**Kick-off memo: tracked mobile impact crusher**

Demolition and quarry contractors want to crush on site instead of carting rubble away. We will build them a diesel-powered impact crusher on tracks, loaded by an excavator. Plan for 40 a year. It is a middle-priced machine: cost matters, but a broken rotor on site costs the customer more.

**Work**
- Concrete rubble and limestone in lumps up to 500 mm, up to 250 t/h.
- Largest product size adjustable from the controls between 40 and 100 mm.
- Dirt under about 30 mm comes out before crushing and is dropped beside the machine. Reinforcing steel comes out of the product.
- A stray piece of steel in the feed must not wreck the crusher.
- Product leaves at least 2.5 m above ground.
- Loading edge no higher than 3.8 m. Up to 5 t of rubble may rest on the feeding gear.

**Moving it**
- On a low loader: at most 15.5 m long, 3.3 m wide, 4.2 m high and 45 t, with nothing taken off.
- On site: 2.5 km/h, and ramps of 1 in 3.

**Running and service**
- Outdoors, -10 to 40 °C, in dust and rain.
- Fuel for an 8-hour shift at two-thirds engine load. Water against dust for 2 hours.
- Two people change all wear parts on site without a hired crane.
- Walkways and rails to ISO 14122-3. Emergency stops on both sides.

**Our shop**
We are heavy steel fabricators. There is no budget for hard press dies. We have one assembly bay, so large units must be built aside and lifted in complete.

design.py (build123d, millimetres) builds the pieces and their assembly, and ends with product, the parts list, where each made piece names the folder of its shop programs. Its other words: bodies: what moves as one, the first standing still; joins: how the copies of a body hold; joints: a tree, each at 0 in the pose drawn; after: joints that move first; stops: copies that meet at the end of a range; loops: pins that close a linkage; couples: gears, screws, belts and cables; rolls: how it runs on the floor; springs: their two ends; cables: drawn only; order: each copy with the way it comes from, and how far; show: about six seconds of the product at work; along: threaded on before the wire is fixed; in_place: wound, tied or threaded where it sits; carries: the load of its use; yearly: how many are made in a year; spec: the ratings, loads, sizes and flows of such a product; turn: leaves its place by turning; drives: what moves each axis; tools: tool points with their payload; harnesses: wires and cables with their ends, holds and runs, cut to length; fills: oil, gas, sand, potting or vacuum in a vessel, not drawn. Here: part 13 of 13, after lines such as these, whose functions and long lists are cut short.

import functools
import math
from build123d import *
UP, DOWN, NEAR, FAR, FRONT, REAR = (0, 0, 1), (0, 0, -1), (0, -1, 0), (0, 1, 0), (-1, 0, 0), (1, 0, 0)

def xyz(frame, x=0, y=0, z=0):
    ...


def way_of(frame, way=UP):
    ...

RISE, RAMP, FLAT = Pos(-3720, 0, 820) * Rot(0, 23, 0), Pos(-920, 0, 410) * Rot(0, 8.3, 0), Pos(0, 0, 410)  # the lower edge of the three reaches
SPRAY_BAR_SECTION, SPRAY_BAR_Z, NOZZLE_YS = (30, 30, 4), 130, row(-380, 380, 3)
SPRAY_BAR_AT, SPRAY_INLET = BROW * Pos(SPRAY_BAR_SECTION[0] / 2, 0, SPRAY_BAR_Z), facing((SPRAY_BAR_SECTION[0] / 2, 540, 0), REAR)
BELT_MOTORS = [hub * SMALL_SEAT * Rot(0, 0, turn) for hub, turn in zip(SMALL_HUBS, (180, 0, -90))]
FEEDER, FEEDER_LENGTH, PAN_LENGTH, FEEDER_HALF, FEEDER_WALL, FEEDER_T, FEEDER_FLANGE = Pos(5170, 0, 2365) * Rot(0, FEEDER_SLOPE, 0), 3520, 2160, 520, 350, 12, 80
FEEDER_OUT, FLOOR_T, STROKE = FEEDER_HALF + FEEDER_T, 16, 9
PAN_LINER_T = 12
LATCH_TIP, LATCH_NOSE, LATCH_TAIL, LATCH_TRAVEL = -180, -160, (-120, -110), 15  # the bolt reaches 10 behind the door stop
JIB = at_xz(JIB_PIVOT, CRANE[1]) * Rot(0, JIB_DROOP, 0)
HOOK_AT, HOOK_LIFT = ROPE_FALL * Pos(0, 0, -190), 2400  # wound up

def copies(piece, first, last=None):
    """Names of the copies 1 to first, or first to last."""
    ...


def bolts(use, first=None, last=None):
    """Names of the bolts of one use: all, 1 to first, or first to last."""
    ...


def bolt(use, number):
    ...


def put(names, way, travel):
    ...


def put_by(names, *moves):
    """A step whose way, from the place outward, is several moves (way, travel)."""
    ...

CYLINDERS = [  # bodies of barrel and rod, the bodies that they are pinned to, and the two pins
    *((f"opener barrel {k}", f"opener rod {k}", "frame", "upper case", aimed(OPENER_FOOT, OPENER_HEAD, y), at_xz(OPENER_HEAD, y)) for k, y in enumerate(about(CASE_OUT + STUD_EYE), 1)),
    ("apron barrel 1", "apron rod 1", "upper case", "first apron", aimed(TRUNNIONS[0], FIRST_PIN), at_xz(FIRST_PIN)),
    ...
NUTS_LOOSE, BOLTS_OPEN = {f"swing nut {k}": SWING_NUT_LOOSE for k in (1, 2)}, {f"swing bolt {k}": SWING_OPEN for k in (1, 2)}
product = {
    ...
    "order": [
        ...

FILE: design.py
        {"group": "magnet", "steps": [
            {"put": ["Magnet beam-1"]},
            put(["Magnet guard-1"], UP, 800),
            put(["Magnet beam-2"], FAR, 300),
            put(["Magnet guard rib-1", "Magnet guard rib-2"], UP, 850),
            put(["Magnet guard bar-1", "Magnet guard bar-2"], NEAR, 100),
            put(copies("Magnet tie", 3), UP, 450),
            put(["Magnet lug-1", "Magnet lug-2"], UP, 200),
            put(["Magnet lug-3"], REAR, 150),
            put(["Magnet lug-4"], FAR, 400),
            {"group": "magnet drum 1", "steps": [
                {"put": ["Magnet drum shell-1"]},
                put(["Small drum stub-7"], way_of(RISE, FRONT), 200),
                put(["Small drum stub-8"], way_of(RISE, REAR), 200),
            ]},
            put(["@magnet drum 1"], way_of(RISE, DOWN), 800),
            {"group": "magnet drum 2", "steps": [
                {"put": ["Magnet drum shell-2"]},
                put(["Small drum stub-9"], way_of(RISE, FRONT), 200),
                put(["Small drum hub-3"], way_of(RISE, REAR), 200),
            ]},
            put(["@magnet drum 2"], way_of(RISE, DOWN), 400),
            put(["Take-up housing-5", "Take-up insert-5"], way_of(RISE, FRONT), 350),
            put(["Take-up housing-6", "Take-up insert-6"], way_of(RISE, REAR), 400),
            put(["Take-up housing-9", "Take-up insert-9"], way_of(RISE, FRONT), 150),
            put(["Belt motor-3", "Belt motor shaft-3"], way_of(RISE, REAR), 200),
            put([*bolts("small flange", 13, 14), *bolts("small flange", 17, 18)], way_of(RISE, FRONT), 400),
            put([*bolts("small flange", 15, 16), *bolts("belt motor", 5, 6)], way_of(RISE, REAR), 400),
            put(["Magnet block-1"], way_of(RISE, DOWN), 350),
            put(bolts("magnet", 2), way_of(RISE, REAR), 250),
            put(bolts("magnet", 3, 4), way_of(RISE, FRONT), 200),
            {"put": ["Magnet belt-1"], "in_place": "wound"},
            {"group": "hoop", "steps": [
                {"put": ["Magnet hoop-1"]},
                put(["Hoop tie-1", "Hoop tie-3"], FAR, 100),
                put(["Magnet hoop-2"], FAR, 100),
                put(["Hoop tie-2"], DOWN, 900),
                put(["Hoop foot-1", "Hoop foot-2"], NEAR, 200),
                put(["Hoop foot-3", "Hoop foot-4"], FAR, 200),
                put(["Hoop gusset-1"], NEAR, 150),
                put(["Hoop gusset-2"], FAR, 150),
                put(["Front magnet link-1", "Front magnet link-2"], DOWN, 100),
                put(["Front magnet link-3", "Front magnet link-4"], FRONT, 100),
            ]},
            put_by(["@hoop"], (way_of(RISE, UP), 310), (FAR, 1800)),
            put_by([bolt("link", 1)], (NEAR, 70), (FRONT, 350)),
            put_by([bolt("link", 2)], (NEAR, 70), (DOWN, 400)),
            put(bolts("link", 3, 4), FAR, 400),
        ]},
        put(["@magnet"], UP, 1900),
        put([*bolts("hoop", 3), *bolts("hoop", 5, 6), bolt("hoop", 8)], UP, 450),
        put_by([bolt("hoop", 4)], (UP, 60), (FRONT, 360), (NEAR, 250)),
        put_by([bolt("hoop", 7)], (UP, 60), (FRONT, 360), (FAR, 250)),
        put(["Slew drive-1", "Slew ring-1"], UP, 100),
        put(bolts("slew"), UP, 150),
        {"group": "column", "steps": [
            {"put": ["Column foot-1"]},
            put(["Column cheek-1", "Column cheek-2"], UP, 100),
            put(["Column back-1"], UP, 900),
        ]},
        put(["@column"], UP, 100),
        put(bolts("column"), UP, 100),
        put(["Winch-1", "Winch drum-1"], NEAR, 200),
        put(bolts("winch"), NEAR, 200),
        {"group": "jib", "steps": [
            {"put": ["Jib tube-1"]},
            put(["Jib root plate-1", "Jib root plate-2"], UP, 250),
            put(["Jib head plate-1", "Jib head plate-2"], UP, 300),
            put(["Jib lug-1", "Jib lug-2"], UP, 100),
        ]},
        put(["@jib"], way_of(JIB, REAR), 4600),
        {"group": "extension", "steps": [
            {"put": ["Jib extension-1"]},
            put(["Jib lug-3", "Jib lug-4"], UP, 150),
            put(["Sheave axle-1", "Sheave-1"], NEAR, 100),
            put(["Jib slide-1"], way_of(JIB, FRONT), 1050),
            put(["Jib slide-2"], way_of(JIB, FRONT), 100),
            put_by([bolt("jib slide", 2)], (way_of(JIB), 40), (way_of(JIB, FRONT), 100)),
        ]},
        put(["@extension"], way_of(JIB, REAR), 3800),
        put([bolt("jib slide", 1)], way_of(JIB, DOWN), 100),
        put(["Luff cylinder barrel-1", "Luff cylinder rod-1"], UP, 850),
        put(["Reach cylinder barrel-1", "Reach cylinder rod-1"], way_of(CYLINDERS[6][4], FRONT), 500),
        put(copies("Jib pin", 3), NEAR, 200),
        put(["Cylinder pin-1", "Cylinder pin-2"], NEAR, 250),
        put_by(["Hoist limit valve-1"], (way_of(JIB, DOWN), 60), (NEAR, 500)),
        put_by(bolts("hoist limit"), (way_of(JIB, DOWN), 80), (NEAR, 500)),
        put(["Hook block-1"], NEAR, 250),
    ],
    "tools": [{"on": "Pan liner-1", "at": xyz(FEEDER, -PAN_LENGTH / 2, 0, FLOOR_T + PAN_LINER_T), "payload_kg": 3000},
              {"on": "Hook block-1", "at": xyz(HOOK_AT, z=-150), "payload_kg": 300}],
    "show": [
        {"move": {"roll": 1000}, "seconds": 1},
        {"move": {"side boom": 75, "upper case": 0, "first apron": 3, "second apron": 2}, "seconds": 1},
        *({"move": {"rotor": 200 * k, "vibrator 1": 180 * k, "feeder": STROKE / 2 * (-1) ** (k + 1), "head drum": 100 * k, "magnet drum": 120 * k, "cross drum": 110 * k, "side drum": 110 * k},
           "seconds": 0.3, "steady": True} for k in range(1, 9)),
        {"move": NUTS_LOOSE, "seconds": 0.2},
        {"move": {**BOLTS_OPEN, "latch bolt 1": LATCH_TRAVEL}, "seconds": 0.3},
        {"move": {"upper case": 50, "crane slew": 90, "engine door 1": 90}, "seconds": 1.5},
        {"move": {"crane luff": 45, "winch": 1400}, "seconds": 1},
        {"move": {"crane reach": 700}, "seconds": 1},
    ],
    "spec": {
        "size": [13950, 2990, 3820], "grams": 34000000, "volts": 24, "watts": 228000, "use": "vehicle, outdoor", "rpm": 620,  # the volts are the electrics', the watts the diesel's
        "work": [{"drive": "motor pulley", "by": "motor", "out": "rotor", "travel": 142, "newtons": 2700000, "rated": 1150000}],
        "mates": [[plate, "SAE A mount", xyz(motor), way_of(motor)] for plate, motor in zip(("Side conveyor plate-2", "Side boom plate-2", "Magnet beam-2"), BELT_MOTORS)],
        "loads": [{"joint": "rotor", "newton_metres": 2900}, {"in": "Spray bar-1", "bar": 3}],
        "flows": [{"of": "water", "bar": 3, "in": xyz(SPRAY_BAR_AT * SPRAY_INLET, z=-2), "out": xyz(SPRAY_BAR_AT, 6, y), "bore": 6} for y in NOZZLE_YS],
    },
}
